We build field machines to order for vegetable and fruit growers, each one for a single customer. Several of them can no longer find drivers for hoeing, mowing and light tillage. Please design us a battery-electric driverless tractor, without cab or seat. It should follow its rows by satellite, stop for people and obstacles, and work the implements the growers already own. We expect to build 20 a year.

The implements couple to ISO 730 category 1 lower links. We need 450 kg at the balls, lifted from 250 to 700 mm above the ground. The take-off is ISO 500 type 1, 540 rpm, at least 15 kW. Growers also want a fixed mounting on each side, behind the rear wheels, for a row marker of up to 20 kg.

Traction should be 22 kW, with two hours of work at that power, and a recharge within ten hours from a single-phase 32 A type 2 point. On farm tracks it should reach 12 km/h. With a full implement it must climb a 20% slope and stay parked there, even if the power fails. Leave 250 mm clear underneath. Headlands are rutted, and it must turn round within a 9 m circle.

To fit our trailer and the growers' sheds, keep it within 4.5 m long, 1.9 m wide and 2.1 m high with aerials, and under 2,300 kg without an implement.

It works outdoors at 0 to 40 °C in dust, mud and rain, and gets hosed down. A stop button must be in reach from either side and from behind, and must work whatever the software does.

Our works cost should stay under €75,000 a machine. Twenty machines a year will not pay for much tooling, and growers must be able to get a dented machine repaired locally.

---

I expect the machine to weigh about 1,930 kg, and I work the loads at 2,130 kg, or 2,580 kg with a full implement. On the 20% slope it then needs 2,580 × 9.81 × 0.196 = 5.0 kN at the tyres, plus about 1.2 kN of rolling resistance at 5%. The hitch carries 4.4 kN. For potholes I take 20 kN upward on the front axle and 20 kN on one rear wheel, about twice what they carry at rest.

**Keeping weight on the front wheels**

The implement hangs 1,412 mm behind the rear axle and lifts 450 × 1,412 / 1,735 = 366 kg off the front. The battery, 450 kg, is the natural counterweight. Slung low between the axles, with its middle 1,000 mm ahead of the rear axle, it would lower the centre of gravity but put 127 kg less on the front than where I set it: on top of the rails, 1,490 mm ahead. Twenty steel plates between the rails add 190 kg. With these alone I estimate 864 kg on the front axle empty and 498 kg laden. A long implement, with its load 610 mm behind the balls, would leave only about 340 kg there, 14% of the whole. So a deeper bumper holds eighteen more plates. Together they add 130 kg, 2.4 m ahead of the rear axle, and put 130 × 2.4 / 1.735 = 180 kg more on the front. It then carries 1,044 kg empty, 678 kg laden, and 520 kg with the long implement, a fifth of 2,580. The tipped hood clears this bumper by about 17 mm. The mass limit leaves room for the ballast.

Only the rear axle is driven. Laden, it carries 18.7 kN, so the rated pull of 6.9 kN asks for a grip of 0.37. Driving the steered axle as well would help an empty tractor, which needs 0.65 for the same pull, but the cost aim does not carry a second drive.

Many tractors use the transmission housing as their backbone. That means a large casting with large patterns for 20 machines a year. I weld a frame instead: two 200 × 75 × 8 channels in front, and two 12 mm tower plates behind that stand on the axle housings and carry the hitch. In a pothole each channel sees 10 kN × 1.035 m = 10.4 kN m, or about 70 MPa. The gear case stays 657 mm long.

**One motor for pulling and for the road**

Two wheel motors would save the differential, but would need two gear trains and two brakes. I take one 22 kW motor of 70 N m and 4,400 rpm. Three spur stages, 24:80, 19:76 and 17:70, give 54.9 to 1. At 94% efficiency that is 3,600 N m at the wheels, or 6.9 kN, and 15.8 km/h at top speed. One ratio covers both ends, so there is no range shift.

The gear train runs forward from the axle and then folds down to the motor, with the motor on the right and the brake on the left. Folded further down, the motor's flange would stand 284 mm above the ground, and laden tyres that flatten by 40 mm would leave 244. So the motor is swung up round the first shaft until its flange stands at 525 − 102 − 120 = 303 mm. That makes the gear case 28 mm longer, and the body panel's corner is cut back to let the motor out. The spring-applied brake of 315 N m sits on the first shaft and gives 5,190 N m at the wheels, 9.9 kN. The differential's lock is also closed by springs, so with the power off both wheels are held.

With the lock closed and a long implement behind, one tyre can take the whole torque up to its grip: 10.1 kN × 0.8 × 0.525 m = 4.2 kN m. The half-shaft's 44.5 mm neck then sees 245 MPa in shear, which calls for heat-treated 42CrMo4. The gears are case-hardened 16MnCr5.

**Ruts and headlands**

The front beam rocks 10° each way on a 40 mm pin until it meets the rails, which lets one wheel stand 182 mm above the other without springs. It is a welded box of laser-cut plate; its bush seats are bored after welding, because welding moves them. A bump of 10 kN on one wheel, 120 mm outside its kingpin, bends the 35 mm pin to 290 MPa, so that too is 42CrMo4.

Turning a tyre on the spot takes about 0.8 × 5.12 kN × 0.131 m = 537 N m. At full lock the levers are 95 and 134 mm, so the two wheels ask 9.7 kN of the steering cylinder, which gives 12.5 kN at 100 bar. The inner wheel turns 35°, and the hood's corner sweeps a circle of about 7.8 m.

**Hitch and take-off**

Electric actuators could lift the arms, but the steering already needs a hydraulic pack, so two 40 mm cylinders outside the tower do it. At 160 bar they push with 40 kN; at their shortest lever, 119 mm, that is 4.8 kN m before friction. With the lift rods in the links' rear holes, the load asks at most 4.4 kN × 0.47 m = 2.1 kN m. The balls travel from 200 to about 825 mm. A leak-free valve holds the load.

The take-off has its own gear motor between the tower plates, so its speed does not depend on the ground speed. A folded guard reaches 80 mm past the stub. Outside each link a 50 mm square tube, 405 mm long, takes the row marker; 20 kg at its end gives 8 MPa.

**What twenty a year allows**

The cost aim settles the body. Moulded panels need tools that 20 machines cannot repay. Flat facets of 1.5 and 2 mm DC01 are cut by laser, folded and welded, and any local shop can straighten them. The gear case halves and axle housings are sand-cast grey iron with 1.5° draft, since their hollow shapes would waste bar or plate. Shafts and hubs are turned. Motors, inverters, battery, differential, cylinders, wheels and sensors are bought.

**Wiring, stopping and service**

The pack is 153.6 V and 350 Ah, 53.8 kWh. Its current passes a switch box with disconnect, fuses and contactors behind the left hatch. The inverters, charger and controller stand on a deck over the transaxle, where two rear fans draw air past them. Leads to the nose run between the rails, through slots in the ballast and axle hangers, and rise beside the hood's hinge. The hoses keep bends of 75 mm radius.

Four stop buttons, one on each flank and one in each rear fender's tail, and a fifth on a lead open a two-channel relay. It drops the contactors, brake, differential lock and lowering valve without the controller. Behind an implement the tail buttons are over 0.8 m away, so the fifth comes with each machine, in a sealed box that clamps to the implement's rear. Its 5 m lead stays wired into both channels at the left tail button, and a torn lead stops the tractor. Without an implement the box is clamped to the left tool bar.

The meshed gear train is lowered into the right case half and the left half closes over it. The chassis goes down on the finished transaxle; the front axle is pinned in, and hitch, power pack, battery and deck units follow. The body is lowered over them, then come the hoods and the wheels. For service the front hood tips forward 55° on gas springs, and the tower plates arch over motor and brake so that, with the rear wheels off, both come off sideways, the motor with its terminal box turned clear of the body panel.

**Against the brief**

- Size: met, 3.97 m long, 1.66 m wide over the tool bars, 1.86 m high at the whip aerial.
- Mass: met by estimate, 1,930 kg; to be weighed.
- Traction 22 kW and 12 km/h: met, 15.8 km/h.
- Two hours at 22 kW: not surely met, even with a new pack. At an estimated 90% efficiency, and with 0.6 kW for the 24 V side, it lasts 53.8 / (22 / 0.9 + 0.6) = 2.15 h to empty; the real drain must be measured. An aged pack, or the take-off running too, falls short. Two hours at 80% capacity would take (22 / 0.9 + 0.6) × 2 / 0.8 = 63 kWh, at more cost and with 63 / 6.6 = 9.5 h of charging before the slow finish, which overruns the ten hours: is that wanted?
- Recharge: met, 53.8 / 6.6 = 8.2 h, about 9 with the slow finish.
- Slope: met on firm ground, 6.9 kN against 6.2 to climb and 9.9 against 5.0 to park. Soft soil is to be tested.
- Clearance: 298 mm under the front beam and 303 mm under the motor with the tyres round. Fully laden they may flatten by 30 to 40 mm, which leaves 298 − 40 = 258 mm; the 250 mm is to be measured on the machine.
- Turning circle: met, 7.8 m. The price is a front tyre that passes the hood's edge by an estimated 8 mm at full rock near full lock. That is thin, and must be tried with the tyres as bought; if they rub, the steering stroke must be shortened, for which the circle has 1.2 m to spare.
- Hitch: met for 450 kg at the balls, 200 to 825 mm. With the load 610 mm behind the balls, the front axle keeps about 520 kg, a fifth of 2,580. The front load uphill is still to be worked out, and the front tyres' rating checked for 1,044 / 2 = 522 kg each without an implement, the rear tyres' for (2,580 − 520) / 2 = 1,030 kg each with the long one. The top link's bracket and pin are there, and a category 1 top link comes with each machine.
- Take-off: met, 320 N m at 540 rpm is 18 kW.
- Row marker: met, 8 MPa in a tube that yields at 235.
- Stop buttons: met in layout, from the sides and the tail, and behind an implement by the fifth button on its lead; the circuit is to be proved on each machine.
- Row following and obstacle stops: to be tested.
- Heat, dust and hosing: to be tested. Air and spray reach the deck, so every electrical part is bought to IP65 at least, and most to IP67. The lead buffer battery can give off hydrogen on charge, so its closed case must have a membrane vent.
- Cost: not costed; the parts and hours must be priced against the €75,000 before release. Rear-wheel drive, a single traction motor, the welded frame and folded sheet serve it.

The model below leaves off the fifth stop button with its lead and the top link, and does not have the larger pack. The front load uphill, the tyres' ratings, the costing and your answer on the pack size, which isn't in yet, hold up its release.

design.py (build123d, millimetres) builds the pieces and their assembly, and ends with product, the parts list, where each made piece names the folder of its shop programs. Its other words: bodies: what moves as one, the first standing still; joins: how the copies of a body hold; joints: a tree, each at 0 in the pose drawn; stops: copies that meet at the end of a range; loops: pins that close a linkage; couples: gears, screws, belts and cables; rolls: how it runs on the floor; cables: drawn only; order: each copy with the way it comes from, and how far; show: about six seconds of the product at work; along: threaded on before the wire is fixed; carries: the load of its use; yearly: how many are made in a year; spec: the ratings, loads, sizes and flows of such a product; drives: what moves each axis; tools: tool points with their payload; tolerances: datums, sizes and fits that matter, by piece. Part 1 of 5:

FILE: design.py
"""Autonomous cabless farm tractor: battery electric, rear wheel drive, category 1 hitch. x points to the rear, the left side is -y."""

import math
from functools import cache
from itertools import combinations

from build123d import *


SIDES = (-1, 1)  # left, right; the right side mirrors the left one without its hatches
CLEAR = {3: 3.4, 4: 4.5, 5: 5.5, 6: 6.6, 8: 9, 10: 11, 12: 13.5, 14: 15.5, 16: 17.5}  # clearance holes by thread
PITCH = {3: 0.5, 4: 0.7, 5: 0.8, 6: 1, 8: 1.25, 10: 1.5, 12: 1.75, 14: 2, 16: 2, 20: 2.5}
RUN, SLIP, TIGHT = 0.06, 0.02, 0.08  # a shaft's allowance in a bush, in a hub, in a press fit
LOOSE, WELDED = 0.5, 0.3  # play of a pin in a cut hole, and of one that is welded in
SEAT, CUP_SEAT, SHIM = 0.016, 0.06, 1  # interference of a bearing's cone and of its cup; the stack of shims that sets its end play

# Wheels: 9.5-24 on a W8 rim, 5.50-15 on a 4.50 rim
FRONT_X = -1735
REAR_R, REAR_Y, FRONT_R, FRONT_Y = 525, 595, 343, 525
REAR_WHEEL = dict(r=REAR_R, width=240, lugs=22, lug_h=36, lug_w=30, seat=307, between=203, flange=23, well=284, t=4, disc=8, pilot=115, circle=152.4, bolts=8, bolt=14, valve_z=30)
FRONT_WHEEL = dict(r=FRONT_R, width=150, lugs=18, lug_h=22, lug_w=24, seat=190.5, between=114, flange=18, well=172, t=3, disc=6, pilot=125, circle=160, bolts=6, bolt=12, valve_z=15)
VALVE_D, VALVE_L = 11.5, 42
REAR_TURN, FRONT_TURN = -50, -100  # where the valves stand

# Hoods: corners of their inner face
HOOD_T, HOOD_BEND, HOOD_Y, ROOF_Y = 1.5, 4, 438.5, 375
ROOF_Z, EAVES_Z, BELT_Z, CHIN_Z = 1718, 1660, 1295, 681
CHEEK_CHIN, CHEEK_BROW, EAVES_X = (-2365, 730), (-2190, 1369), -1845
NOSE_Z, BROW, ROOF_X = 778, (-2336, 1452), -1865
CHEEK_EDGE = [(-2278, CHIN_Z), (-2026, CHIN_Z), (-1891, 790), (-1828, 1068, 160), (-1528, BELT_Z, 200)]
SEAM_X, SEAM_LEAN, SEAM_GAP = -986, 0.83, 4  # at the belt line; run over rise
TAIL_X, TAIL_Z, TAIL_LEAN = 502, 1580, 0.6
POD_Y, POD_X, POD_Z = 200, -2266, 1637
POD_WINDOW = (350, 220)  # in the slope under the pod
LIGHT_BAR, LIGHT_BAR_Z, LIGHT_BAR_STUDS = (390, 106, 16), 1570, 300
LAMP_AT, LAMP_D, LAMP_FLANGE, LAMP_HOLES = (0.47, 898), 74, 138, (112, 4)  # share of the corner facet, height; circle and number of screws
CORNER_SENSOR_AT, SIDE_SENSOR_AT, SENSOR_D = (0.9, 884), (-2052, 883), 16
DOME_X, DOME_D, DOME_H = (-1150, -305), 150, 70
WHIP_X, ANTENNA_STUD = 105, 16
LATCH_Y, KEEPER_X, LATCH_X, LATCH_STUDS = 280, -666, -596, 20
BOW, BOW_X = (40, 4), (-1150, -760, 400)  # angle 40 x 4 across the hoods
HOOD_PIVOT, HOOD_STOP_R, HOOD_OPEN, HOOD_PIN, HINGE_PLATE_T = (-2170, 628), 65, 55, 16, 4
HOOD_TIES = [(-2245, 830), (-2103, 1057)]  # tubes from cheek to cheek that carry the hood on its hinge plates
SPRING_BEAM, SPRING_Y, SPRING_PIN_D, LUG_T, LUG_OUT = (-2180, 489), 80, 10, 6, 50  # the gas springs pass their dead centre where the hood passes its balance
GAS_SPRING = dict(tube=28, body=271, rod=14, rod_l=266, eye=20, wide=12, end=32)
BUFFER_D, BUFFER_H, BUFFER_STUD = 25, 15, 18
RIVET_NUT = dict(hole=9, head=13, high=1.5, long=14, thread=6.5)
HOOK_T, HOOK_REACH = 6, 12  # over the rear hood's last bow

# Body
PANEL_T, PANEL_Y, SILL_Z, WAIST_Z, BACK_X, BACK_Z = 2, 430, 455, 1325, 481, 852
PANEL_EDGE = [(BACK_X, 690), (-330, 690), (-470, 540), (-515, SILL_Z), (-1335, SILL_Z), (-1372, 640, 300), (-1570, 818), (-1905, 818), (-1880, 1050), (-1550, WAIST_Z)]  # the wheel arch is a plain sweep that clears the steered and rocked tyre
HATCH, HATCH_AT, HATCH_LAP = (368, 256), (-1140, 1118), 12
COVER, COVER_AT, COVER_LIP, COVER_HINGES = (210, 114), (54, 1205), 12, 110
HINGE_X, HINGE_D, HINGE_L = (-1268, -1031), 12, 60
PULL_AT, PULL_W, PULL_OUT, PULL_D = (-1131, 1190), 90, 26, 8
MAGNET_D, MAGNET_PITCH = 19, 120
STOP_AT, STOP_HOLE = (-812, 1179), 22.3
REAR_FENDER_Y, FRONT_FENDER_Y = 700, 620
REAR_CROWN = [(-800, 555), (-592, 1134, 600), (556, 1134, 6), (612, 1072, 6), (604, 839)]
REAR_SKIRT = [(491, 841), (353, 1082), (-562, 1082, 540), (-757, 545)]
FRONT_CROWN = [(-1847, 888), (-1372, 888, 210), (-1316, 635)]
FRONT_SKIRT = [(-1338, 635), (-1440, 810, 170), (-1847, 810)]
TUBE, TUBE_T, POST_X, STAY_X, STAY_L, STAY_ANGLE = 40, 3, (-910, 420), -1510, 420, 40  # body frame
FOOT = (60, 100, 6)
FAN, FAN_DEEP, FAN_HOLES, FAN_Y, FAN_Z = 120, 38, 105, 170, 1120
INLET_HIGH, INLET_BACK, INLET_HOLES, INLET_SIDE, INLET_TILT = 110, 70, 60, 75, 20  # charging socket's bracket and flange; it looks up, so that the plug clears the fender
MAIN_SWITCH_AT, EARTH_AT, DECK_EARTH = (68, 0), (-72, 0), (190, -120)  # beside the socket, and on the deck
TAIL_Y, TAIL_STOP_Z, TAIL_SENSOR_Z = (PANEL_Y + REAR_FENDER_Y) / 2, 1010, 900  # in the tail of each rear fender
REAR_CAMERA_Z, SOUNDER_Z, PANEL_HOLE, PANEL_HOLE_D = 1500, 1240, (340, 950), 28

# Chassis
RAIL, RAIL_Y, RAIL_Z, RAIL_X = (200, 75, 8), 190, 460, (-2296, -700)
RAIL_TOP = RAIL_Z + RAIL[0]
FRONT_PLATE_T, FRONT_PLATE_Z = 12, 304
BUMPER_T, BUMPER_BEND = 8, 10
BUMPER = [(RAIL_X[0] - FRONT_PLATE_T, 308), (-2480, 308, BUMPER_BEND), (-2475, 470, BUMPER_BEND), (-2425, 632, BUMPER_BEND), (RAIL_X[0] - FRONT_PLATE_T, 632)]  # the tipped hood's edge passes just ahead of it
BUMPER_WEIGHTS, BUMPER_ROOM = 18, 1  # plates that fill the bumper, for long implements, and their play
BEAM = (100, 200, 6)
WEIGHT, WEIGHT_SLOT, WEIGHTS, BEAD_ROOM, CABLE_Z = (360, 180, 20), (110, 40), (14, 6), 8, 575  # ahead of and between the hangers: with the bumper's plates, a fifth of the weight stays on the steered wheels even with a long implement
TOWER_T, TOWER_Y, TOWER_LOW, DECK_Z = 12, 250, 420, 835
BEARER, BEARER_L, BATTERY_BEARER_L = (60, 15), 850, 480
DECK_T, DECK_X, DECK_Y, DECK_LIP, GROMMET_D = 6, (-600, 380), 400, 45, 50
DECK_TOP = DECK_Z + DECK_T
DECK_HOLES = {"motor": (-430, 35), "brake": (-316, -70), "take-off": (300, 0)}

# Front axle
PIVOT_Z, PIVOT_D, PIVOT_BOSS, ROCK = 375, 40, (70, 120), 10
HANGER_T = 15
CHEEK_T, CHEEK_LOW, STRIP_T, STRIP_IN = 12, 298, 6, 5  # two strips, set in for their welds, close the cheeks to a box
CHEEK_TOP = PIVOT_Z + (RAIL_Z - PIVOT_Z) * math.cos(math.radians(ROCK)) - RAIL_Y * math.sin(math.radians(ROCK))  # meets a rail at full rock
KINGPIN_Y, KINGPIN_D, SLEEVE, SLEEVE_SKIRT = 405, 35, (60, 140), (52.5, 11)  # the skirt covers the thrust bearing: bore, length
KNUCKLE_D, KNUCKLE_FLAT, STEER_ARM_T, THRUST_H, V_RING_PRESS = 70, 28, 15, 12, 1
STEER_ARM = (148, 26)  # back and inward from the kingpin
SLEEVE_Z = FRONT_R + KNUCKLE_FLAT + STEER_ARM_T + THRUST_H
ROD_END = dict(bore=16, ball=28.6, wide=21, eye=15, head=42, reach=66)
BALL_BOLT = dict(d=ROD_END["bore"], long=65, shank=27)  # its plain shank reaches through the steering arm into the ball
WASHER_T = 3
TIE_Z = FRONT_R + KNUCKLE_FLAT - WASHER_T - ROD_END["wide"] / 2
STEER_X, STEER_PIN_Y, STEER_STROKE, STEER_BARREL, STEER_FOOT = 125, 228, 80, (60, 108), (94, 40)
STUB_INNER, STUB_OUTER, FRONT_HUB = -65, 14, (-77, 25)  # along the stub axle, from the wheel's middle
HUB_NUT, SPLIT_PIN_D = dict(d=20, pitch=1.5, high=16, solid=10, crown=28, slot=4.5), 4  # DIN 979
END_DISC = (64, 6)
READER, READER_Y, READER_HOLES = (16, 40, 45), 395, 24

# Transaxle: module, teeth of pinion and wheel, width of the wheel
FIRST, SECOND, FINAL = (2.5, 24, 80, 30), (3, 19, 76, 40), (4, 17, 70, 66)
BACKLASH = 0.15
HEADINGS = (162, 205, 227)  # from the axle to the second shaft, on to the first, and on to the motor; degrees from +x toward +z
FIRST_Y, SECOND_Y, FINAL_Y = 64, -94, 14  # left face of each wheel
FIRST_BORE, SECOND_BORE, FIRST_HUB, SECOND_HUB = 40, 50, 46, -10
SPLINE, RUN_OUT = (2, 25), 20  # module and teeth; room for the hob
NECK_R = 3  # in the corners of the half-shaft's necks
TAPER = {"30205": (25, 52, 16.25, 15, 13), "30207": (35, 72, 18.25, 17, 15), "32208": (40, 80, 24.75, 23, 19), "30212": (60, 110, 23.75, 22, 19), "32016": (80, 125, 29, 29, 22)}  # bore, outside, width, cone, cup
CASE_Y, CASE_ROOM, CASE_WALL, CASE_FLANGE, DRAFT = 128, 100, 12, (24, 18), 1.5
CASE_R = (152, 125, 111, 50)  # of its room, round the axle, the two shafts and the motor pinion
SPIGOT, SIDE_PLATE_T, MOTOR_HOLE, DOWEL_D = 5, 15, 72, 10
PLATE_EDGE = [(-80, 145, 15), (-255, 152, 40), (-400, 65, 40), (-400, -75, 30), (-330, -115, 30), (-225, -145, 30), (-162, -107, 20)]  # x and z from the axle, as are the next
PLATE_SCREWS, NOSE_SCREW = [(-115, 120), (-240, 128), (-358, 48), (-375, -30), (-228, -122), (-172, -62)], (-318, -125)
PLATE_DOWELS, PLUGS = [(-180, 128), (-195, -100)], [(-40, 138), (136, -25), (-372, -132)]  # filler with breather, level, drain
MOTOR = dict(flange=240, circle=215, d=190, long=270, spigot=95, shaft=28)
BRAKE = dict(d=254, circle=230, long=98, shaft=35, screw=10, screws=4)
SHAFT_SEAL, CARRIER_T, CARRIER_RING = (35, 52, 7), 10.8, (90, 2.5)  # of the motor and the brake; the O-ring round the motor's seal carrier
DIFF_D, DIFF_CIRCLE, DIFF_BOLTS, DIFF_FLANGE, FINAL_WEB = 160, 195, 12, 14, 24
DIFF_NECK, LOCK_COIL, LOCK_STUD = 102, (150, 58, 84), 16  # the coil that opens the lock: diameter, from, to
HOUSING_FLANGE, HOUSING_CIRCLE, HOUSING_END, HOUSING_CORE = (236, 20), 196, 543, 96
EAR, EAR_H, EAR_BOLTS = (80, 128, 90), 15, (104, 56)  # from, to, wide; half its thickness; bolts
INNER_CONE_Y, OUTER_CONE_Y, SHAFT_END_Y, REAR_HUB_END = 140, 527, 620, 644
HALF_SHAFT_D, HUB_SEAT_L, HUB_JOURNAL, HUB_DISC = 70, 18, (40, 8), (66, 20)  # the hub is centred at both ends of its splines
COVER_T, COVER_SCREWS, COVER_RING = 4, (92, 6), (68, 3)  # the rear hub's cover: circle and number of its screws, its O-ring

# Hitch: ISO 730 category 1, the lower balls 359 from the middle
LINK_Y, LINK_T, LINK_H = 359, 20, 78
LINK_PIVOT, LINK_PIN, HITCH_BALL, LINK_PIVOT_D = (680, 475), (1222, 485), (1412, 410), 28.5
LINK_SPARE, LINK_SLOT = (1140, LINK_PIN[1]), ((1316, 472), 56, 20, -22)  # a second hole for the lift rod; a slot's middle, length, width and slope
BALL_END, PIVOT_END = dict(d=76, eye=26, ball=44, bore=22.4, wide=35), dict(d=90, eye=32, ball=56, bore=28.7, wide=45)  # categories 1 and 2
LINK_SWAY, SWAY_BLOCK_X, SWAY_BLOCK_Y, SWAY_BLOCK_Z = 5, 835, (330, 347), (425, 520, 605)  # each link swings this far to either side, to pass over an implement's pin
LIFT_PIVOT, ARM_END, ARM_PIN, LIFT_RANGE = (750, 1050), (1100, 1025), (940, 1056), (-29, 54)
LIFT_SHAFT_D, LIFT_SPLINE, LIFT_TUBE = 50, (2, 22), 70
RAM_Y, RAM_FOOT, PIN_D = (283, 325), (915, 467), 22  # a cylinder leans out from the tower to its arm
RAM = dict(bore=40, rod=25, tube=50, closed=495, stroke=250)
RAM_EYE = dict(d=56, eye=16, ball=35.5, bore=25, wide=20)  # with a GE25 spherical bearing
FORK = dict(wide=60, deep=40, slot=58, long=88)
ROD_SLEEVE, ROD_TAPER, ROD_STUD = (34, 320), (28, 50), 110
TOOL_BAR, TOOL_BAR_AT, BAR_Y, BAR_BRACKET_T = (50, 4, 405), (978, 420), 404, 15  # one on each side of the chassis, outside the links
BAR_BEAM_AT = (670, TOWER_LOW - TOOL_BAR[0] / 2)  # under the tower plates, ahead of the take-off
BACK_PLATE_X, BACK_PLATE_Z, PTO_Z = 780, (520, 980), 640
PTO = dict(d=220, long=370, circle=180, spigot=120, stub=35, out=97, groove=(29.4, 6.8, 38))  # ISO 500 type 1; the locking groove's diameter, radius and distance from the end
GUARD = dict(wide=285, above=125, below=85, past=80)  # inside the ISO 500 master shield
TOP_LINK_Z, TOP_LINK_PIN, TOP_LINK_GAP = 900, 19, 46

# Electrics and hydraulics
BATTERY, BATTERY_X, BATTERY_BOLTS = (1100, 520, 650), -1490, (-200, -70, 70, 200)
SWITCH_BOX, SWITCH_BOX_AT = (300, 220, 130), (-1140, 1120)
PACK_X, PACK_FEET = -790, (130, 300)
SIGNAL, POWER, PLUG_L = 26, 38, 22  # plugs: two diameters, and their length
UNITS = {"Traction inverter": ((330, 220, 110), (-400, 270), (POWER, POWER, SIGNAL, SIGNAL)), "Auxiliary inverter": ((260, 200, 100), (-60, 270), (POWER, SIGNAL, SIGNAL, POWER)),
         "Converter": ((180, 130, 70), (230, 250), (SIGNAL,) * 2), "Navigation computer": ((170, 120, 55), (-215, -230), (SIGNAL,) * 6),
         "Charger": ((260, 200, 150), (40, -270), (SIGNAL,) * 3), "Buffer battery": ((130, 165, 170), (285, -250), (SIGNAL,) * 2),
         "Safety relay": ((130, 90, 80), (160, 45), (SIGNAL,) * 4)}  # size, place on the deck, plugs
UNIT_FOOT = (16, 5)
BOX, BOX_AT, BOX_T, LID_T, LID_SCREWS = (222, 146, 76), (-455, -250), 4, 6, (206, 130)
BOARD, BOARD_T, BOARD_HOLES, BOARD_AT = (170, 90), 1.6, (160, 80), (0, -15, 12)
SOCKET_PEGS, PEG_BACK = ((0,), *[(-3.85, 3.85)] * 3, (-5.35, 5.35)), 4.6  # Micro-Fit 3.0 sockets of 6, 10 and 12 ways


# ---------------------------------------------------------------- shapes that many pieces share
UP = (Align.CENTER, Align.CENTER, Align.MIN)
DOWN = (Align.CENTER, Align.CENTER, Align.MAX)


def polar(radius, angle, centre=(0, 0)):
    return centre[0] + radius * math.cos(angle), centre[1] + radius * math.sin(angle)


def circle_of(d, count, start=0, centre=(0, 0)):
    return [polar(d / 2, math.radians(start + 360 * k / count), centre) for k in range(count)]


def grid_of(long, wide, centre=(0, 0)):
    return [(centre[0] + u * long / 2, centre[1] + v * wide / 2) for u in SIDES for v in SIDES]


def outline(*corners):
    """A flat shape through its corners; a third number rounds that corner."""
    with BuildSketch() as shape:
        Polygon(*[c[:2] for c in corners], align=None)
        for u, v, radius in [c for c in corners if len(c) == 3]:
            fillet(shape.vertices().sort_by_distance((u, v, 0))[0], radius)
    return shape.sketch


def half_section(*corners):
    """The section of a round piece through (diameter, z); a third number chamfers that corner."""
    points = [Vector(c[0] / 2, c[1]) for c in corners]
    cut = []
    for k, (point, corner) in enumerate(zip(points, corners)):
        beside = (points[k - 1], points[(k + 1) % len(points)])
        cut += [point + (other - point).normalized() * corner[2] for other in beside] if len(corner) == 3 else [point]
    return Plane.XZ * outline(*[(p.X, p.Y) for p in cut])


def band_sides(path, t):
    """Both faces of a sheet that lies to the right of path, whose third numbers are inner bend radii."""
    points = [Vector(c[:2]) for c in path]
    ways = [(b - a).normalized() for a, b in zip(points, points[1:])]
    near, far = [], []
    for point, corner, a, b in zip(points, path, [ways[0], *ways], [*ways, ways[-1]]):
        other = point + Vector(a.Y + b.Y, -a.X - b.X) * (t / (1 + a.dot(b)))
        right = a.cross(b).Z < 0
        near.append((point.X, point.Y, *[r + t * right for r in corner[2:]]))
        far.append((other.X, other.Y, *[r + t * (not right) for r in corner[2:]]))
    return near, far


def band(path, t):
    near, far = band_sides(path, t)
    return outline(*near, *far[::-1])


def holes(d, places):
    """Round holes in the sketch that is open."""
    with Locations(*places):
        Circle(d / 2, mode=Mode.SUBTRACT)


def trimmed(corners, origin, inward):
    """What is left of a facet on the inward side of a line."""
    left = []
    for a, b in zip(corners, corners[1:] + corners[:1]):
        p, q = (a - origin).dot(inward), (b - origin).dot(inward)
        left += [a] * (p >= 0) + ([a + (b - a) * (p / (p - q))] if p * q < 0 else [])
    return left


def folded(facets, t, radius, mitre=0.2):
    """One sheet folded round facets, the corners of its inner face. Each facet is bent from the first one that it borders; its other borders are open mitres."""
    facets = [[Vector(p) for p in facet] for facet in facets]
    middles = [sum(facet, Vector()) / len(facet) for facet in facets]
    inside = sum(middles, Vector()) / len(middles)
    normals = [(f[1] - f[0]).cross(f[2] - f[1]).normalized() for f in facets]
    normals = [n if n.dot(m - inside) > 0 else -n for n, m in zip(normals, middles)]
    flats, bends = list(facets), {}
    for i, j in combinations(range(len(facets)), 2):
        border = [p for p in facets[i] if any((p - q).length < 0.01 for q in facets[j])]
        if len(border) == 2:
            along, angle = (border[1] - border[0]).normalized(), normals[i].get_angle(normals[j])
            back = mitre if j in bends else radius * math.tan(math.radians(angle / 2))
            roots = []
            for k in (i, j):
                inward = normals[k].cross(along)
                inward *= math.copysign(1, inward.dot(middles[k] - border[0]))
                flats[k] = trimmed(flats[k], border[0] + inward * back, inward)
                roots.append((k, border[0] + inward * back))
            bends.setdefault(j, (roots, along, angle, border))
    with BuildPart() as sheet:
        for flat, normal in zip(flats, normals):
            extrude(Face(Wire.make_polygon(flat)), t, dir=normal)
        ends = [p for *_, border in bends.values() for p in border]
        for roots, along, angle, border in bends.values():
            spans = [[(p - root).dot(along) for p in flats[k] if (p - root).cross(along).length < 0.001] for k, root in roots]
            (i, root), (j, _) = roots
            reliefs = [t * (sum((p - q).length < 0.01 for q in ends) > 1) for p in border]  # where two bends meet
            a, b = root + along * (max(map(min, spans)) + reliefs[0]), root + along * (min(map(max, spans)) - reliefs[1])
            edge = Face(Wire.make_polygon([a, b, b + normals[i] * t, a + normals[i] * t]))
            revolve(edge, Axis(root - normals[i] * radius, normals[i].cross(normals[j])), angle)
    return sheet.part


def flank(module, teeth, thinner, steps, foot=0):
    """(radius, half angle) up an involute flank of 20 degrees, from this far over the root to the tip."""
    pitch = module * teeth / 2
    base, root, tip = pitch * math.cos(math.radians(20)), pitch - 1.25 * module + foot, pitch + module
    involute = lambda r: math.sqrt(max((r / base) ** 2 - 1, 0)) - math.acos(min(base / r, 1))
    start = max(base, root)
    radii = [root] * (root < base) + [start + (tip - start) * (k / steps) ** 1.5 for k in range(steps + 1)]
    return [(r, (math.pi * module / 2 - thinner) / (2 * pitch) + involute(pitch) - involute(r)) for r in radii]


@cache
def gear_outline(module, teeth):
    """Spur teeth with rounded roots, the first on +x."""
    fillet_r, step = module * (0.17 + 4.8 / teeth), 2 * math.pi / teeth
    side = flank(module, teeth, BACKLASH, 4, fillet_r)
    (foot, foot_half), (tip, tip_half) = side[0], side[-1]
    root, root_half = foot - fillet_r, foot_half + fillet_r / foot
    corner = [(root, root_half), (root + 0.3 * fillet_r, foot_half + 0.3 * fillet_r / foot), side[0]]
    edges = []
    for turn in (k * step for k in range(teeth)):
        for way in SIDES:
            points = [polar(r, turn + way * half) for r, half in side]
            edges += [Edge.make_line(*points[:2])] * (len(points) > 5) + [Edge.make_spline([Vector(p) for p in points[-5:]])]
            edges.append(Edge.make_three_point_arc(*[polar(r, turn + way * half) for r, half in corner]))
        edges.append(Edge.make_three_point_arc(*[polar(tip, turn + a) for a in (-tip_half, 0, tip_half)]))
        edges.append(Edge.make_three_point_arc(*[polar(root, turn + a) for a in (root_half, step / 2, step - root_half)]))
    return Face(Wire(edges))


def spline_hole(module, teeth):
    """Corners of the hole that slides on these splines."""
    side = flank(module, teeth, 0, 3)
    side = [(side[0][0] + 1, side[0][1]), *side[2:-1], (side[-1][0] + 0.2, side[-1][1])]
    return [polar(r, 2 * math.pi * k / teeth + way * half) for k in range(teeth) for way in SIDES for r, half in side[::-way]]


KEYS = {28: (8, 7, 4, 32), 35: (10, 8, 5, 50), 40: (12, 8, 5, 50), 50: (14, 9, 5.5, 80)}  # DIN 6885 by shaft: width, height, depth in the shaft, length


def keyway_top(d):
    return d / 2 + KEYS[d][1] - KEYS[d][2] + 0.3


def cut_hub_keyway(d):
    Box(keyway_top(d), KEYS[d][0], 600, align=(Align.MIN, Align.CENTER, Align.CENTER), mode=Mode.SUBTRACT)


def key_seat(d, z):
    """Where the key of a shaft of this size lies, its middle at z."""
    return Plane((d / 2 - KEYS[d][2], 0, z), x_dir=(0, 0, 1), z_dir=(1, 0, 0))


def cut_shaft_keyway(d, z):
    extrude(key_seat(d, z) * slot(KEYS[d][3], KEYS[d][0]), 10, mode=Mode.SUBTRACT)


def slot(long, wide):
    with BuildSketch() as shape:
        SlotOverall(long, wide)
    return shape.sketch


def tapped_end(d, z, way, depth):
    """Corners of a blind tapped hole that enters at z, from its mouth to the drill's point."""
    core, floor = d - PITCH[d], depth + 3 * PITCH[d]
    return [(d, z), (d, z + way * depth), (core, z + way * depth), (core, z + way * floor), (0, z + way * (floor + 0.3 * core))]


def sawn_tube(wide, high, wall, long):
    """Hollow section along z from 0."""
    with BuildPart() as tube:
        with BuildSketch():
            RectangleRounded(wide, high, 2 * wall)
            RectangleRounded(wide - 2 * wall, high - 2 * wall, wall, mode=Mode.SUBTRACT)
        extrude(amount=long)
    return tube.part


def cross_hole(d, at, axis, long):
    """A hole of this length about the point at."""
    with Locations(Plane(at, z_dir=axis)):
        Cylinder(d / 2, long, mode=Mode.SUBTRACT)


# ---------------------------------------------------------------- front hood
def seam_x(z, way):
    """The slanted seam between the hoods: way -1 is the front hood's edge, 1 the rear hood's."""
    return SEAM_X + SEAM_LEAN * (z - BELT_Z) + way * SEAM_GAP / 2


def nose_corners(side):
    """Chin, brow and eaves on the cheek, and the same three on the centre panel."""
    chin, brow, eaves = (Vector(x, side * HOOD_Y, z) for x, z in (CHEEK_CHIN, CHEEK_BROW, (EAVES_X, EAVES_Z)))
    roof = Vector(ROOF_X, side * ROOF_Y, ROOF_Z)
    normal = (eaves - brow).cross(roof - eaves)
    top = Vector(BROW[0], 0, BROW[1])
    top += Vector(0, (brow - top).dot(normal) / normal.Y, 0)
    nose = top + (chin - brow) * ((NOSE_Z - top.Z) / (chin.Z - brow.Z))
    return chin, brow, eaves, nose, top, roof


def corner_facet(side, share, z):
    """A place on the outside of the nose's corner facet."""
    chin, brow, _, nose, top, _ = nose_corners(side)
    a, b = (low + (high - low) * ((z - low.Z) / (high.Z - low.Z)) for low, high in ((chin, brow), (nose, top)))
    normal = (b - a).cross(brow - chin).normalized() * side
    return Plane(a + (b - a) * share + normal * HOOD_T, x_dir=brow - chin, z_dir=normal).location


def side_face(side, y, x, z):
    """A place on a face that looks out to that side; its y is up."""
    return Pos(x, side * y, z) * Rot(0, 0, 90 + 90 * side) * Rot(90, 0, 0)


def sensor_places(side):
    return corner_facet(side, *CORNER_SENSOR_AT), side_face(side, HOOD_Y + HOOD_T, *SIDE_SENSOR_AT)


def make_hood_cheek(side):
    chin, brow, eaves, nose, top, roof = nose_corners(side)
    seam = lambda y, z: (seam_x(z, -1), side * y, z)
    on_cheek = lambda x, z: (x, side * HOOD_Y, z)
    with BuildPart() as cheek:
        add(folded([[chin, brow, eaves, seam(HOOD_Y, EAVES_Z), seam(HOOD_Y, BELT_Z), on_cheek(CHEEK_EDGE[1][0], CHIN_Z), on_cheek(*CHEEK_EDGE[0])],
                    [chin, nose, top, brow], [brow, top, roof, eaves], [eaves, roof, seam(ROOF_Y, ROOF_Z), seam(HOOD_Y, EAVES_Z)]], HOOD_T, HOOD_BEND))
        with BuildSketch(Plane.XZ):  # the lower edge sweeps up over the front wheel
            add(outline(*CHEEK_EDGE[1:], (0, BELT_Z), (0, 0), (CHEEK_EDGE[1][0], 0)))
        extrude(amount=HOOD_Y + 10, both=True, mode=Mode.SUBTRACT)
        lamp = corner_facet(side, *LAMP_AT)
        for d, places in ((LAMP_D + 4, [lamp]), (CLEAR[5], [lamp * Pos(p) for p in circle_of(*LAMP_HOLES)]), (SENSOR_D + LOOSE, sensor_places(side))):
            with Locations(*places):
                Cylinder(d / 2, 10, mode=Mode.SUBTRACT)
    return cheek.part


def make_left_cheek():
    return make_hood_cheek(-1)


def make_right_cheek():
    return make_hood_cheek(1)


def slope_plane():
    """The outside of the nose's slope, from the brow up."""
    up = Vector(ROOF_X - BROW[0], 0, ROOF_Z - BROW[1]).normalized()
    return Plane((BROW[0], 0, BROW[1]), x_dir=up, z_dir=(-up.Z, 0, up.X)).offset(HOOD_T)


def latch_studs(x):
    return [(x, s * LATCH_Y + v * LATCH_STUDS / 2) for s in SIDES for v in SIDES]


def make_hood_centre():
    edge = [*nose_corners(1)[3:], Vector(seam_x(ROOF_Z, -1), ROOF_Y, ROOF_Z)]
    across = [[(p.X, s * (p.Y - 0.1), p.Z) for s in SIDES] for p in edge]
    with BuildPart() as centre:
        add(folded([a + b[::-1] for a, b in zip(across, across[1:])], HOOD_T, HOOD_BEND))
        with BuildSketch(slope_plane()):
            with Locations((230, 0)):
                RectangleRounded(POD_WINDOW[1], POD_WINDOW[0], 20)
        extrude(amount=-5, mode=Mode.SUBTRACT)
        for d, places in ((ANTENNA_STUD + LOOSE, [(DOME_X[0], 0)]), (CLEAR[5], latch_studs(KEEPER_X))):
            with Locations(*[(x, y, ROOF_Z) for x, y in places]):
                Cylinder(d / 2, 10, mode=Mode.SUBTRACT)
    return centre.part


def pod_path():
    """From the foot of the pod's face over its brow to where it runs out on the slope."""
    slope = slope_plane()
    on_slope = lambda x, up: (x, slope.origin.Z + (x - slope.origin.X) * slope.x_dir.Z / slope.x_dir.X + up)
    return [on_slope(POD_X + HOOD_T, 0.1), (POD_X, POD_Z, HOOD_BEND), on_slope(ROOF_X - 6, HOOD_T + 0.2)]


def make_pod_top():
    foot, *rest = pod_path()
    with BuildPart() as top:
        with BuildSketch(Plane.XZ):
            add(band([(POD_X, foot[1]), *rest], HOOD_T))
        extrude(amount=POD_Y, both=True)
        for y, d in ((-LIGHT_BAR_STUDS / 2, CLEAR[5]), (0, 24), (LIGHT_BAR_STUDS / 2, CLEAR[5])):
            cross_hole(d, (POD_X, y, LIGHT_BAR_Z), (1, 0, 0), 10)
    return top.part


def make_pod_side():
    foot, *rest = pod_path()
    _, brow, tail = band_sides([(POD_X, foot[1]), *rest], HOOD_T)[1]
    blunt = lambda p: (tail[0] + (p[0] - tail[0]) * 0.03, tail[1] + (p[1] - tail[1]) * 0.03)
    with BuildPart() as side:
        with BuildSketch(Plane.XZ):
            add(outline(foot, brow, blunt(brow), blunt(foot)))
        extrude(amount=HOOD_T / 2, both=True)
    return side.part


def make_hood_bow():
    leg, t = BOW
    with BuildPart() as bow:
        with BuildSketch(Plane.XZ):
            add(outline((0, 0), (leg, 0), (leg, t), (t, t), (t, leg), (0, leg)))
        extrude(amount=HOOD_Y, both=True)
        for s in SIDES:
            cross_hole(CLEAR[6], (BOW_HOLE, s * FRAME_Y, 0), (0, 0, 1), 3 * t)
    return bow.part


def make_hood_hinge_plate():
    (x, z), (front, low), (tie, top) = HOOD_PIVOT, *HOOD_TIES
    with BuildPart() as plate:
        with BuildSketch(Plane.XZ):
            add(outline((x + 24, z - 24, 20), (tie + 36, top + 36, 15), (tie - 36, top + 36, 15), (front - 36, low + 36, 30), (x - 95, z - 24, 20)))
            holes(HOOD_PIN + 0.3, [HOOD_PIVOT])
            with Locations(*HOOD_TIES):
                RectangleRounded(TUBE + WELDED, TUBE + WELDED, 2 * TUBE_T, mode=Mode.SUBTRACT)
            with Locations(HOOD_PIVOT):  # the slot's end stops the open hood, past its balance
                SlotArc(Edge.make_circle(HOOD_STOP_R, start_angle=180.2 - HOOD_OPEN, end_angle=181), HOOD_PIN + LOOSE, mode=Mode.SUBTRACT)
        extrude(amount=HINGE_PLATE_T / 2, both=True)
    return plate.part


def make_hood_tie():
    return sawn_tube(TUBE, TUBE, TUBE_T, 2 * HOOD_Y)


SPRING_BEAM_L = 2 * (RAIL_Y - RAIL[2])


def make_spring_beam():
    return sawn_tube(TUBE, TUBE, TUBE_T, SPRING_BEAM_L)


def make_spring_lug():
    """About its pin; the foot stands on a tube toward -x."""
    foot, half = TUBE / 2 - LUG_OUT, TUBE / 2 - 2 * TUBE_T
    with BuildPart() as lug:
        with BuildSketch(Plane.XZ):
            add(outline((foot, -half), (half, -half, half - 1), (half, half, half - 1), (foot, half)))
            holes(SPRING_PIN_D + 0.3, [(0, 0)])
        extrude(amount=LUG_T / 2, both=True)
    return lug.part


# ---------------------------------------------------------------- rear hood
def tail_x(z):
    return TAIL_X - TAIL_LEAN * max(z - TAIL_Z, 0)


def make_rear_hood():
    front = lambda s, y, z: (seam_x(z, 1), s * y, z)
    back = lambda s, y, z: (tail_x(z), s * y, z)
    eaves, roof, belt = (HOOD_Y, EAVES_Z), (ROOF_Y, ROOF_Z), (HOOD_Y, BELT_Z)
    with BuildPart() as hood:
        add(folded([[front(-1, *roof), back(-1, *roof), back(1, *roof), front(1, *roof)],
                    *[[front(s, *roof), back(s, *roof), back(s, *eaves), front(s, *eaves)] for s in SIDES],
                    *[[front(s, *eaves), back(s, *eaves), back(s, HOOD_Y, TAIL_Z), back(s, *belt), front(s, *belt)] for s in SIDES]], HOOD_T, HOOD_BEND))
        for d, places in ((ANTENNA_STUD + LOOSE, [(DOME_X[1], 0), (WHIP_X, 0)]), (CLEAR[5], latch_studs(LATCH_X))):
            with Locations(*[(x, y, ROOF_Z) for x, y in places]):
                Cylinder(d / 2, 10, mode=Mode.SUBTRACT)
    return hood.part


def make_hood_tail():
    at = lambda s, y, z: (tail_x(z) + 0.1, s * y, z)
    rim = [(HOOD_Y, TAIL_Z), (HOOD_Y, EAVES_Z), (ROOF_Y, ROOF_Z)]
    with BuildPart() as tail:
        add(folded([[at(-1, HOOD_Y, BELT_Z), at(-1, *rim[0]), at(1, *rim[0]), at(1, HOOD_Y, BELT_Z)],
                    [*[at(-1, *p) for p in rim], *[at(1, *p) for p in rim[::-1]]]], HOOD_T, HOOD_BEND))
        cross_hole(ANTENNA_STUD + LOOSE, (TAIL_X, 0, REAR_CAMERA_Z), (1, 0, 0), 10)
    return tail.part


# ---------------------------------------------------------------- body
INNER_Y = PANEL_Y - PANEL_T
FRAME_Y = INNER_Y - TUBE / 2
BOW_HOLE, INLET_DROP = 24, 9
FOOT_BOLT_Y = INNER_Y - 75
POST_Z = (RAIL_TOP + BEARER[1] + FOOT[2], DECK_Z + BEARER[1] + FOOT[2])
HINGE_Y = -PANEL_Y - HINGE_D / 2 - 0.3
HINGE_Z, COVER_HINGE_Z = (z - high / 2 - 4.2 for (_, z), (_, high) in ((HATCH_AT, HATCH), (COVER_AT, COVER)))
MAGNETS = [(x + s * MAGNET_PITCH / 2, z + high / 2 - 11.5) for (x, z), (_, high), ways in ((HATCH_AT, HATCH, SIDES), (COVER_AT, COVER, [0])) for s in ways]


def make_side_panel(hatches):
    with BuildPart() as panel:
        with BuildSketch(Plane.XZ):
            add(outline((BACK_X, WAIST_Z), *PANEL_EDGE))
            holes(STOP_HOLE, [STOP_AT])
            if hatches:
                for (x, z), (wide, high), drop in ((HATCH_AT, HATCH, HATCH_LAP / 2), (COVER_AT, COVER, INLET_DROP)):
                    with Locations((x, z - drop)):
                        RectangleRounded(wide - 2 * HATCH_LAP, high - 4 * HATCH_LAP + 2 * drop, 8, mode=Mode.SUBTRACT)
                holes(MAGNET_D + 0.4, MAGNETS)
        extrude(amount=PANEL_T / 2, both=True)
    return panel.part


def make_left_panel():
    return make_side_panel(True)


def make_right_panel():
    return make_side_panel(False)


def make_rear_panel():
    with BuildPart() as panel:
        with BuildSketch(Plane.YZ):
            add(outline((-INNER_Y, BACK_Z), (INNER_Y, BACK_Z), (INNER_Y, WAIST_Z), (-INNER_Y, WAIST_Z)))
            holes(STOP_HOLE, [(0, SOUNDER_Z)])
            for s in SIDES:
                holes(PANEL_HOLE_D, [(s * PANEL_HOLE[0], PANEL_HOLE[1])])
                holes(CLEAR[4], grid_of(FAN_HOLES, FAN_HOLES, (s * FAN_Y, FAN_Z)))
                for rise in range(-48, 49, 12):  # a finger guard of slots
                    with Locations((s * FAN_Y, FAN_Z + rise)):
                        SlotOverall(round(2 * math.sqrt(56**2 - rise**2)), 7, mode=Mode.SUBTRACT)
        extrude(amount=-PANEL_T)
    return panel.part


def fender_crown(path, y):
    with BuildPart() as crown:
        with BuildSketch(Plane.XZ):
            add(band(path, PANEL_T))
        extrude(amount=(y - PANEL_Y) / 2, both=True)
    return crown.part


def fender_skirt(path, lower):
    with BuildPart() as skirt:
        with BuildSketch(Plane.XZ):
            add(outline(*band_sides(path, PANEL_T)[1], *lower))
        extrude(amount=PANEL_T / 2, both=True)
    return skirt.part


def fender_tail(y, z):
    """A place on the outside of a rear fender's tail."""
    top, low = (Vector(x, y, high) for x, high, *_ in REAR_CROWN[-2:])
    return Plane(low + (top - low) * ((z - low.Z) / (top.Z - low.Z)), x_dir=(0, 1, 0), z_dir=Vector(0, 1, 0).cross(top - low)).location


def make_rear_fender():
    with BuildPart() as fender:
        add(fender_crown(REAR_CROWN, REAR_FENDER_Y))
        for d, z in ((STOP_HOLE, TAIL_STOP_Z), (SENSOR_D + LOOSE, TAIL_SENSOR_Z)):
            with Locations(fender_tail(0, z)):
                Cylinder(d / 2, 10, mode=Mode.SUBTRACT)
    return fender.part


def make_rear_skirt():
    return fender_skirt(REAR_CROWN, REAR_SKIRT)


def make_front_fender():
    return fender_crown(FRONT_CROWN, FRONT_FENDER_Y)


def make_front_skirt():
    return fender_skirt(FRONT_CROWN, FRONT_SKIRT)


def make_hatch():
    with BuildPart() as hatch:
        with BuildSketch():
            RectangleRounded(*HATCH, 5)
        extrude(amount=PANEL_T)
    return hatch.part


def make_charging_cover():
    """Its rear edge is turned out for a finger."""
    half = COVER[0] / 2
    with BuildPart() as cover:
        with BuildSketch(Plane.XZ):
            add(band([(-half, PANEL_T), (half - PANEL_T, PANEL_T, 2), (half - PANEL_T, PANEL_T + COVER_LIP)], PANEL_T))
        extrude(amount=COVER[1] / 2, both=True)
    return cover.part


PULL_BEND = 12


def make_hatch_pull():
    out = PULL_OUT - PULL_D / 2
    with BuildPart() as pull:
        with BuildLine(Plane.XZ) as path:
            FilletPolyline((-PULL_W / 2, 0), (-PULL_W / 2, out), (PULL_W / 2, out), (PULL_W / 2, 0), radius=PULL_BEND)
        with BuildSketch(Plane((-PULL_W / 2, 0, 0))):
            Circle(PULL_D / 2)
        sweep(path=path.line)
    return pull.part


def make_inlet_bracket():
    wide, high = COVER[0] + 10, INLET_HIGH
    with BuildPart() as bracket:
        with BuildSketch(Plane.XZ):
            add(band([(wide / 2, high), (wide / 2, -INLET_BACK, 3), (-wide / 2, -INLET_BACK, 3), (-wide / 2, high)], PANEL_T))
        extrude(amount=high / 2, both=True)
        split(bisect_by=Plane.XY.rotated((INLET_TILT, 0, 0)), keep=Keep.BOTTOM)
        for d, places in ((56, [(0, 0)]), (CLEAR[5], grid_of(INLET_HOLES, INLET_HOLES)), (STOP_HOLE, [MAIN_SWITCH_AT]), (CLEAR[6], [EARTH_AT])):
            with Locations(*[(x, y, -INLET_BACK) for x, y in places]):
                Cylinder(d / 2, 10, mode=Mode.SUBTRACT)
    return bracket.part


POST_L = [WAIST_Z - TUBE - z for z in POST_Z]
TOP_RAIL_L = BACK_X - PANEL_T - STAY_X
TIE_L = 2 * (INNER_Y - TUBE)


def make_front_post():
    return sawn_tube(TUBE, TUBE, TUBE_T, POST_L[0])


def make_rear_post():
    return sawn_tube(TUBE, TUBE, TUBE_T, POST_L[1])


def make_frame_tie():
    return sawn_tube(TUBE, TUBE, TUBE_T, TIE_L)


def mitred_tube(long):
    """Along z; the end at z = 0 is cut to half the stay's angle, longer on +x."""
    with BuildPart() as tube:
        with Locations((0, 0, -TUBE)):
            add(sawn_tube(TUBE, TUBE, TUBE_T, long + TUBE))
        split(bisect_by=Plane.XY.rotated((0, STAY_ANGLE / 2, 0)))
    return tube.part


def make_top_rail():
    with BuildPart() as rail:
        add(mitred_tube(TOP_RAIL_L))
        for x in BOW_X[:2]:
            cross_hole(RIVET_NUT["hole"], (TUBE / 2, 0, x + BOW_HOLE - STAY_X), (1, 0, 0), 4 * TUBE_T)
    return rail.part


def make_hood_hook():
    """About the edge of the bow's flat leg, which slides in under the ramp."""
    t = BOW[1]
    with BuildPart() as hook:
        with BuildSketch(Plane.XZ):
            add(outline((3, 0), (30, 0), (20, 18, 5), (-HOOK_REACH, 18, 5), (-HOOK_REACH, t + 2), (-5, t + WELDED), (3, t + WELDED)))
        extrude(amount=HOOK_T / 2, both=True)
    return hook.part


def make_front_stay():
    return mitred_tube(STAY_L)


def make_post_foot():
    with BuildPart() as foot:
        with BuildSketch():
            RectangleRounded(FOOT[0], FOOT[1], 5)
            holes(CLEAR[12], [(0, FOOT_BOLT_Y - INNER_Y + FOOT[1] / 2)])
        extrude(amount=FOOT[2])
    return foot.part


# ---------------------------------------------------------------- wheels
def rim_path(wheel):
    """The face of a drop-centre rim that shows, from flange to flange. z = 0 is the wheel's middle."""
    t, well, seat, half = wheel["t"], wheel["well"] - wheel["t"], wheel["seat"] - wheel["t"], wheel["between"] / 2
    tip = wheel["seat"] + wheel["flange"] - t
    side = [(well, half / 2, 2 * t), (seat - 1, (half + seat - well) / 2, 2 * t), (seat, half + t, t), (tip, half + t, t), (tip + 0.2, half + 4 * t + 1)]
    return [(r, -z, *bend) for r, z, *bend in side[::-1]] + side


def wheel_bolts(wheel):
    return circle_of(wheel["circle"], wheel["bolts"], 180 / wheel["bolts"])


def wheel_dish(wheel):
    """A rolled rim, with the flanged edge of one disc welded into its well."""
    face, edge = wheel["disc"] / 2, wheel["well"] - wheel["t"]
    with BuildPart() as dish:
        revolve(Plane.XZ * band(rim_path(wheel), wheel["t"]), Axis.Z)
        revolve(Plane.XZ * band([(wheel["pilot"] / 2 + 0.15, face), (edge, face, 3), (edge, -20)], wheel["disc"]), Axis.Z)
        with Locations(*wheel_bolts(wheel)):
            Cylinder(CLEAR[wheel["bolt"]] / 2, 20, mode=Mode.SUBTRACT)
        cross_hole(VALVE_D, (wheel["well"], 0, wheel["valve_z"]), (1, 0, 0), 20)
    return dish.part


def make_rear_dish():
    return wheel_dish(REAR_WHEEL)


def make_front_dish():
    return wheel_dish(FRONT_WHEEL)


def tyre(wheel):
    """An R-1 tractor tyre: curved lugs in staggered chevrons."""
    r, half, seat, bead, high = wheel["r"], wheel["width"] / 2, wheel["seat"] - 1, wheel["between"] / 2, wheel["lug_h"]
    crown, wall, step = r - high, high / 2, 360 / wheel["lugs"]
    shoulder, heel = crown - 0.2 * half, seat + wheel["flange"]
    outside = [(seat, 0.8 * bead), (seat, bead - 6), (seat + 6, bead), (heel, bead)]
    with BuildPart() as rubber:
        with BuildSketch(Plane.XZ):
            with BuildLine():
                for s in SIDES:
                    Polyline(*[(u, s * v) for u, v in outside])
                    ThreePointArc((heel, s * bead), ((heel + shoulder) / 2, s * half), (shoulder, s * 0.88 * half))
                    Polyline((seat, s * 0.8 * bead), ((heel + shoulder) / 2, s * (half - wall)), (shoulder - wall / 2, s * (0.88 * half - wall)))
                ThreePointArc((shoulder, -0.88 * half), (crown, 0), (shoulder, 0.88 * half))
                ThreePointArc((shoulder - wall / 2, wall - 0.88 * half), (crown - wall, 0), (shoulder - wall / 2, 0.88 * half - wall))
            make_face()
        revolve(axis=Axis.Z)
        rows = [(-0.1, 0, 0, crown - 5, 1.15), (0.3, 0.45, 0, crown - 7, 1.2), (0.62, 0.72, 0.12, crown - 0.1 * half - 4, 1.05), (0.87, 0.86, 0.3, shoulder - 6, 1), (0.985, 0.9, 0.75, shoulder - high, 0.95)]
        for s in SIDES:
            sections = []
            for across, sweep_back, drop, root, fat in rows:
                turn, tip, w = math.radians(-sweep_back * step), r - drop * high, fat * wheel["lug_w"] / 2
                corners = [polar(root, turn - 1.5 * w / r), polar(tip, turn - w / r), polar(tip, turn + w / r), polar(root, turn + 1.5 * w / r)]
                sections.append(Wire.make_polygon([(u, v, s * across * half) for u, v in corners]))
            lug = Solid.make_loft(sections, ruled=True)
            first = -90 - math.degrees(rows[0][4] * wheel["lug_w"] / 2 / r) + (s > 0) * step / 2
            with PolarLocations(0, wheel["lugs"], first):
                add(lug)
    return rubber.part


def make_rear_tyre():
    return tyre(REAR_WHEEL)


def make_front_tyre():
    return tyre(FRONT_WHEEL)


def make_valve():
    with BuildPart() as valve:
        revolve(half_section((0, -2.5), (16, -2.5), (16, -0.5), (VALVE_D, -0.5), (VALVE_D, 8), (8, VALVE_L - 12), (10, VALVE_L - 12), (10, VALVE_L, 1), (0, VALVE_L)), Axis.Z)
    return valve.part


# ---------------------------------------------------------------- chassis
RAIL_L = RAIL_X[1] - RAIL_X[0]
TOWER_IN = TOWER_Y - TOWER_T / 2
HOOD_STOP = (HOOD_PIVOT[0] - HOOD_STOP_R, HOOD_PIVOT[1])
LINK_SHAFT_D, RAM_SHAFT_D, HOSE_HOLE = 40, 40, (690, 640)
PAD_Z, PAD_T = REAR_R + EAR_H, 20


def make_rail(side):
    """Channel along x, its back on y = 0 and its middle on z = 0."""
    high, wide, t = RAIL
    with BuildPart() as rail:
        with BuildSketch(Plane.YZ.offset(RAIL_X[0])):
            add(outline(*[(-side * y, z) for y, z in ((0, -high / 2), (wide, -high / 2), (wide, t - high / 2), (t, t - high / 2), (t, high / 2 - t), (wide, high / 2 - t), (wide, high / 2), (0, high / 2))]))
        extrude(amount=RAIL_L)
        for x, z in (HOOD_PIVOT, HOOD_STOP):
            cross_hole(HOOD_PIN + 0.2, (x, 0, z - RAIL_Z - high / 2), (0, 1, 0), 3 * t)
        for s in SIDES:
            cross_hole(8, (PACK_X + s * PACK_FEET[0] / 2, side * (PACK_FEET[1] / 2 - RAIL_Y), high / 2), (0, 0, 1), 3 * t)
    return rail.part


def make_left_rail():
    return make_rail(-1)


def make_right_rail():
    return make_rail(1)


def make_front_plate():
    with BuildPart() as plate:
        with BuildSketch(Plane.YZ):
            add(outline((-RAIL_Y, FRONT_PLATE_Z), (RAIL_Y, FRONT_PLATE_Z), (RAIL_Y, RAIL_TOP), (-RAIL_Y, RAIL_TOP)))
            holes(20, [(0, 420)])  # vents the bumper
        extrude(amount=-FRONT_PLATE_T)
    return plate.part


def make_bumper():
    with BuildPart() as bumper:
        with BuildSketch(Plane.XZ):
            add(band(BUMPER, BUMPER_T))
        extrude(amount=RAIL_Y, both=True)
    return bumper.part


def make_bumper_end():
    with BuildPart() as end:
        with BuildSketch(Plane.XZ):
            add(outline(*band_sides(BUMPER, BUMPER_T)[1]))
        extrude(amount=BUMPER_T / 2, both=True)
    return end.part

@cache
def make_bumper_weight():
    """It stands on the bumper's floor, with room for the welds behind it."""
    back = BUMPER[0][0] - BEAD_ROOM
    path = [(back, BUMPER[0][1]), *BUMPER[1:-1], (back, BUMPER[-1][1])]
    with BuildPart() as weight:
        with BuildSketch(Plane.XZ):
            add(outline(*band_sides(path, BUMPER_T + BUMPER_ROOM)[1]))
        extrude(amount=WEIGHT[2] / 2, both=True)
    return weight.part


def make_axle_hanger():
    web, flange = RAIL_Y - RAIL[2], RAIL_Y - RAIL[1] - 1
    right = [(48, PIVOT_Z - 45, 40), (48, RAIL_Z - 12, 10), (flange, RAIL_Z + RAIL[2]), (web, RAIL_Z + RAIL[2]), (web, RAIL_TOP - RAIL[2])]
    with BuildPart() as hanger:
        with BuildSketch(Plane.YZ):
            add(outline(*right, *[(-c[0], *c[1:]) for c in right[::-1]]))
            holes(PIVOT_D + 0.3, [(0, PIVOT_Z)])
            with Locations((0, 570)):
                SlotOverall(220, 80, mode=Mode.SUBTRACT)  # way for the cables
        extrude(amount=HANGER_T / 2, both=True)
    return hanger.part


@cache
def make_front_weight():
    """It stands on z = 0, on the lower flanges of the rails."""
    wide, high, t = WEIGHT
    with BuildPart() as weight:
        with BuildSketch(Plane.YZ):
            RectangleRounded(wide, high, 5, align=(Align.CENTER, Align.MIN))
            with Locations((0, CABLE_Z - RAIL_Z - RAIL[2])):
                SlotOverall(*WEIGHT_SLOT, mode=Mode.SUBTRACT)  # way for the cables
        extrude(amount=-t)
    return weight.part


def make_cross_beam():
    return sawn_tube(*BEAM, 2 * TOWER_IN)


def make_tower_plate():
    """Its lower edge arches over the brake and the motor, so that they come off sideways."""
    seat, (x, z) = PAD_Z + PAD_T, LIFT_PIVOT
    with BuildPart() as plate:
        with BuildSketch(Plane.XZ):
            add(outline((RAIL_X[1] - 10, RAIL_Z - 10), (-590, RAIL_Z - 10, 20), (-420, 650, 50), (-215, 650, 50), (-170, seat, 20), (-EAR[0], seat), (-60, 615, 30), (60, 615, 30), (EAR[0], seat),
                        (170, seat, 100), (620, TOWER_LOW, 60), (945, TOWER_LOW, 25), (962, 485, 30), (885, 680, 100), (880, 780, 100), (x + 52, z + 55, 45), (x - 58, z + 55, 45), (560, DECK_Z, 40), (-610, DECK_Z), (RAIL_X[1] - 10, RAIL_TOP + 10)))
            for d, at in ((LIFT_TUBE, LIFT_PIVOT), (LINK_SHAFT_D, LINK_PIVOT), (RAM_SHAFT_D, RAM_FOOT)):
                holes(d + WELDED, [at])
            holes(GROMMET_D, [HOSE_HOLE])
            with Locations((330, 690)):
                SlotOverall(300, 130, mode=Mode.SUBTRACT)  # saves weight
        extrude(amount=TOWER_T / 2, both=True)
    return plate.part


def make_axle_pad():
    with BuildPart() as pad:
        with BuildSketch():
            RectangleRounded(EAR[1] - EAR[0], EAR[2] + 6, 3)
            holes(CLEAR[16], [(0, s * EAR_BOLTS[1] / 2) for s in SIDES])
        extrude(amount=PAD_T)
    return pad.part


def bearer(long, bolts):
    with BuildPart() as bar:
        with BuildSketch():
            RectangleRounded(BEARER[0], long, 4)
            holes(12, [(0, y) for y in bolts])
        extrude(amount=BEARER[1])
    return bar.part


def make_battery_bearer():
    return bearer(BATTERY_BEARER_L, BATTERY_BOLTS)


def make_body_bearer():
    return bearer(BEARER_L, (*BATTERY_BOLTS, -FOOT_BOLT_Y, FOOT_BOLT_Y))


def unit_holes(size):
    return grid_of(size[0] + UNIT_FOOT[0], size[1] - 30)


def deck_screws():
    return [(x + u, y + v) for size, (x, y), *_ in (*UNITS.values(), (BOX, BOX_AT)) for u, v in unit_holes(size)]


def make_deck():
    with BuildPart() as deck:
        with BuildSketch(Plane.YZ.offset(DECK_X[0])):
            add(band([(-DECK_Y, DECK_T - DECK_LIP), (-DECK_Y, DECK_T, DECK_T + 1), (DECK_Y, DECK_T, DECK_T + 1), (DECK_Y, DECK_T - DECK_LIP)], DECK_T))
        extrude(amount=DECK_X[1] - DECK_X[0])
        for d, places in ((6, deck_screws()), (CLEAR[6], [DECK_EARTH]), (GROMMET_D, DECK_HOLES.values())):
            with Locations(*places):
                Cylinder(d / 2, 3 * DECK_T, mode=Mode.SUBTRACT)
    return deck.part


def make_back_plate():
    low, high = BACK_PLATE_Z
    with BuildPart() as plate:
        with BuildSketch(Plane.YZ):
            add(outline((-TOWER_IN, low), (TOWER_IN, low), (TOWER_IN, high), (-TOWER_IN, high)))
            holes(PTO["spigot"] + LOOSE, [(0, PTO_Z)])
            holes(CLEAR[12], circle_of(PTO["circle"], 4, 45, (0, PTO_Z)))
        extrude(amount=TOWER_T)
    return plate.part


def make_pto_guard():
    half, top, low = GUARD["wide"] / 2 + DECK_T, GUARD["above"] + DECK_T, -GUARD["below"]
    with BuildPart() as guard:
        with BuildSketch(Plane.YZ):
            add(band([(-half, low), (-half, top, 20), (half, top, 20), (half, low)], DECK_T))
        extrude(amount=PTO["out"] + GUARD["past"])
    return guard.part


TOP_LINK_OUT = 50


def make_top_link_lug():
    with BuildPart() as lug:
        with BuildSketch(Plane.XZ):
            add(outline((0, -60), (TOP_LINK_OUT + 28, -30, 24), (TOP_LINK_OUT + 28, 30, 24), (0, 60)))
            holes(TOP_LINK_PIN + LOOSE, [(TOP_LINK_OUT, 0)])
        extrude(amount=TOWER_T / 2, both=True)
    return lug.part


def journal_shaft(d, journal, shoulder, end, thread):
    """A cross shaft with a journal and a tapped hole at each end."""
    half = [*tapped_end(thread, end, -1, 2.2 * thread)[::-1], (journal, end, 1), (journal, shoulder, 0.8), (d, shoulder, 3)]
    with BuildPart() as shaft:
        revolve(half_section(*half, *[(c[0], -c[1], *c[2:]) for c in half[::-1]]), Axis.Z)
    return shaft.part


NIP = 0.5  # a journal is this much shorter than the ball that is clamped on it
LINK_END, RAM_END = LINK_Y + PIVOT_END["wide"] / 2, RAM_Y[0] + RAM_EYE["wide"] / 2


def make_link_shaft():
    return journal_shaft(LINK_SHAFT_D, LINK_PIVOT_D, LINK_END - PIVOT_END["wide"], LINK_END - NIP, 12)


def make_ram_shaft():
    return journal_shaft(RAM_SHAFT_D, RAM_EYE["bore"] - RUN, RAM_END - RAM_EYE["wide"], RAM_END - NIP, 10)


BUSHES = {KINGPIN_D: (39, 30), PIVOT_D: (44, 40), LIFT_SHAFT_D: (55, 40)}  # wrapped bushes by bore: outside, length
BUSH_GRIP = 0.05  # their interference in an H7 bore, ISO 3547
LIFT_TUBE_L = 2 * (LINK_Y - LINK_T / 2 - 1)


def bush_tube(outside, long, bore, sunk=0, skirt=None):
    """A tube that takes a bush at each end, flush in a plain bore or sunk against a step; a skirt may go on below z = 0."""
    seat, deep = BUSHES[bore][0], BUSHES[bore][1] + sunk
    foot = [(skirt[0], 0), (skirt[0], -skirt[1], 0.5), (outside, -skirt[1], 0.5)] if skirt else [(outside, 0, 1)]
    steps = [(seat, long - deep), (bore + 2, long - deep), (bore + 2, deep), (seat, deep)] if sunk else []
    with BuildPart() as tube:
        revolve(half_section(*foot, (outside, long, 1), (seat, long, 0.8), *steps, (seat, 0, 0.8)), Axis.Z)
    return tube.part


def make_lift_tube():
    return bush_tube(LIFT_TUBE, LIFT_TUBE_L, LIFT_SHAFT_D, RUN_OUT)


# ---------------------------------------------------------------- front axle
SLEEVE_TOP = SLEEVE_Z + SLEEVE[1]
CHEEK_OUT = SLEEVE[0] / 2 + CHEEK_T
HANGER_X = PIVOT_BOSS[1] / 2 + 0.5 + HANGER_T / 2
STEER_BOLTS = grid_of(2 * STEER_FOOT[0], 2 * STEER_FOOT[1], (0, TIE_Z))
READER_SCREWS = [(-READER_Y + s * READER_HOLES / 2, SLEEVE_TOP - 25) for s in SIDES]


CHEEK_END = KINGPIN_Y + 12
CHEEK_UNDER, CHEEK_OVER = [(150, CHEEK_LOW), (335, SLEEVE_Z + 8), (CHEEK_END, SLEEVE_Z + 8)], [(RAIL_Y + 35, CHEEK_TOP), (340, SLEEVE_TOP - 8), (CHEEK_END, SLEEVE_TOP - 8)]  # from the middle outward
NIPPLE_D, NIPPLE_Z = 8, SLEEVE[1] / 2


def make_axle_cheek():
    low, high = (SLEEVE_Z + NIPPLE_Z + s * 13 for s in SIDES)
    notch = [(CHEEK_END, low), (KINGPIN_Y - 13, low, 8), (KINGPIN_Y - 13, high, 8), (CHEEK_END, high)]  # for the grease gun
    right = [*[(*p, 40) for p in CHEEK_UNDER[:2]], CHEEK_UNDER[2], *notch, CHEEK_OVER[2], *[(*p, 30) for p in CHEEK_OVER[1::-1]]]
    with BuildPart() as cheek:
        with BuildSketch(Plane.YZ):
            add(outline(*right, *[(-c[0], *c[1:]) for c in right[::-1]]))
            holes(PIVOT_BOSS[0] + WELDED, [(0, PIVOT_Z)])
            holes(12, STEER_BOLTS)
            holes(5, READER_SCREWS)
        extrude(amount=CHEEK_T / 2, both=True)
    return cheek.part


def axle_strip(edge, rise):
    """From sleeve to sleeve between the cheeks, its upper face this far over one of their edges."""
    right = [*[(y, z + rise, 10) for y, z in edge[:2]], (KINGPIN_Y - 18, edge[2][1] + rise)]
    with BuildPart() as strip:
        with BuildSketch(Plane.YZ):
            add(band([(-c[0], *c[1:]) for c in right[::-1]] + right, STRIP_T))
        extrude(amount=SLEEVE[0] / 2, both=True)
        for s in SIDES:
            cross_hole(SLEEVE[0] + WELDED, (0, s * KINGPIN_Y, SLEEVE_Z), (0, 0, 1), 2 * SLEEVE[1])
    return strip.part


def make_top_strip():
    return axle_strip(CHEEK_OVER, -STRIP_IN)


def make_bottom_strip():
    return axle_strip(CHEEK_UNDER, STRIP_IN + STRIP_T)


def make_pivot_boss():
    return bush_tube(*PIVOT_BOSS, PIVOT_D)
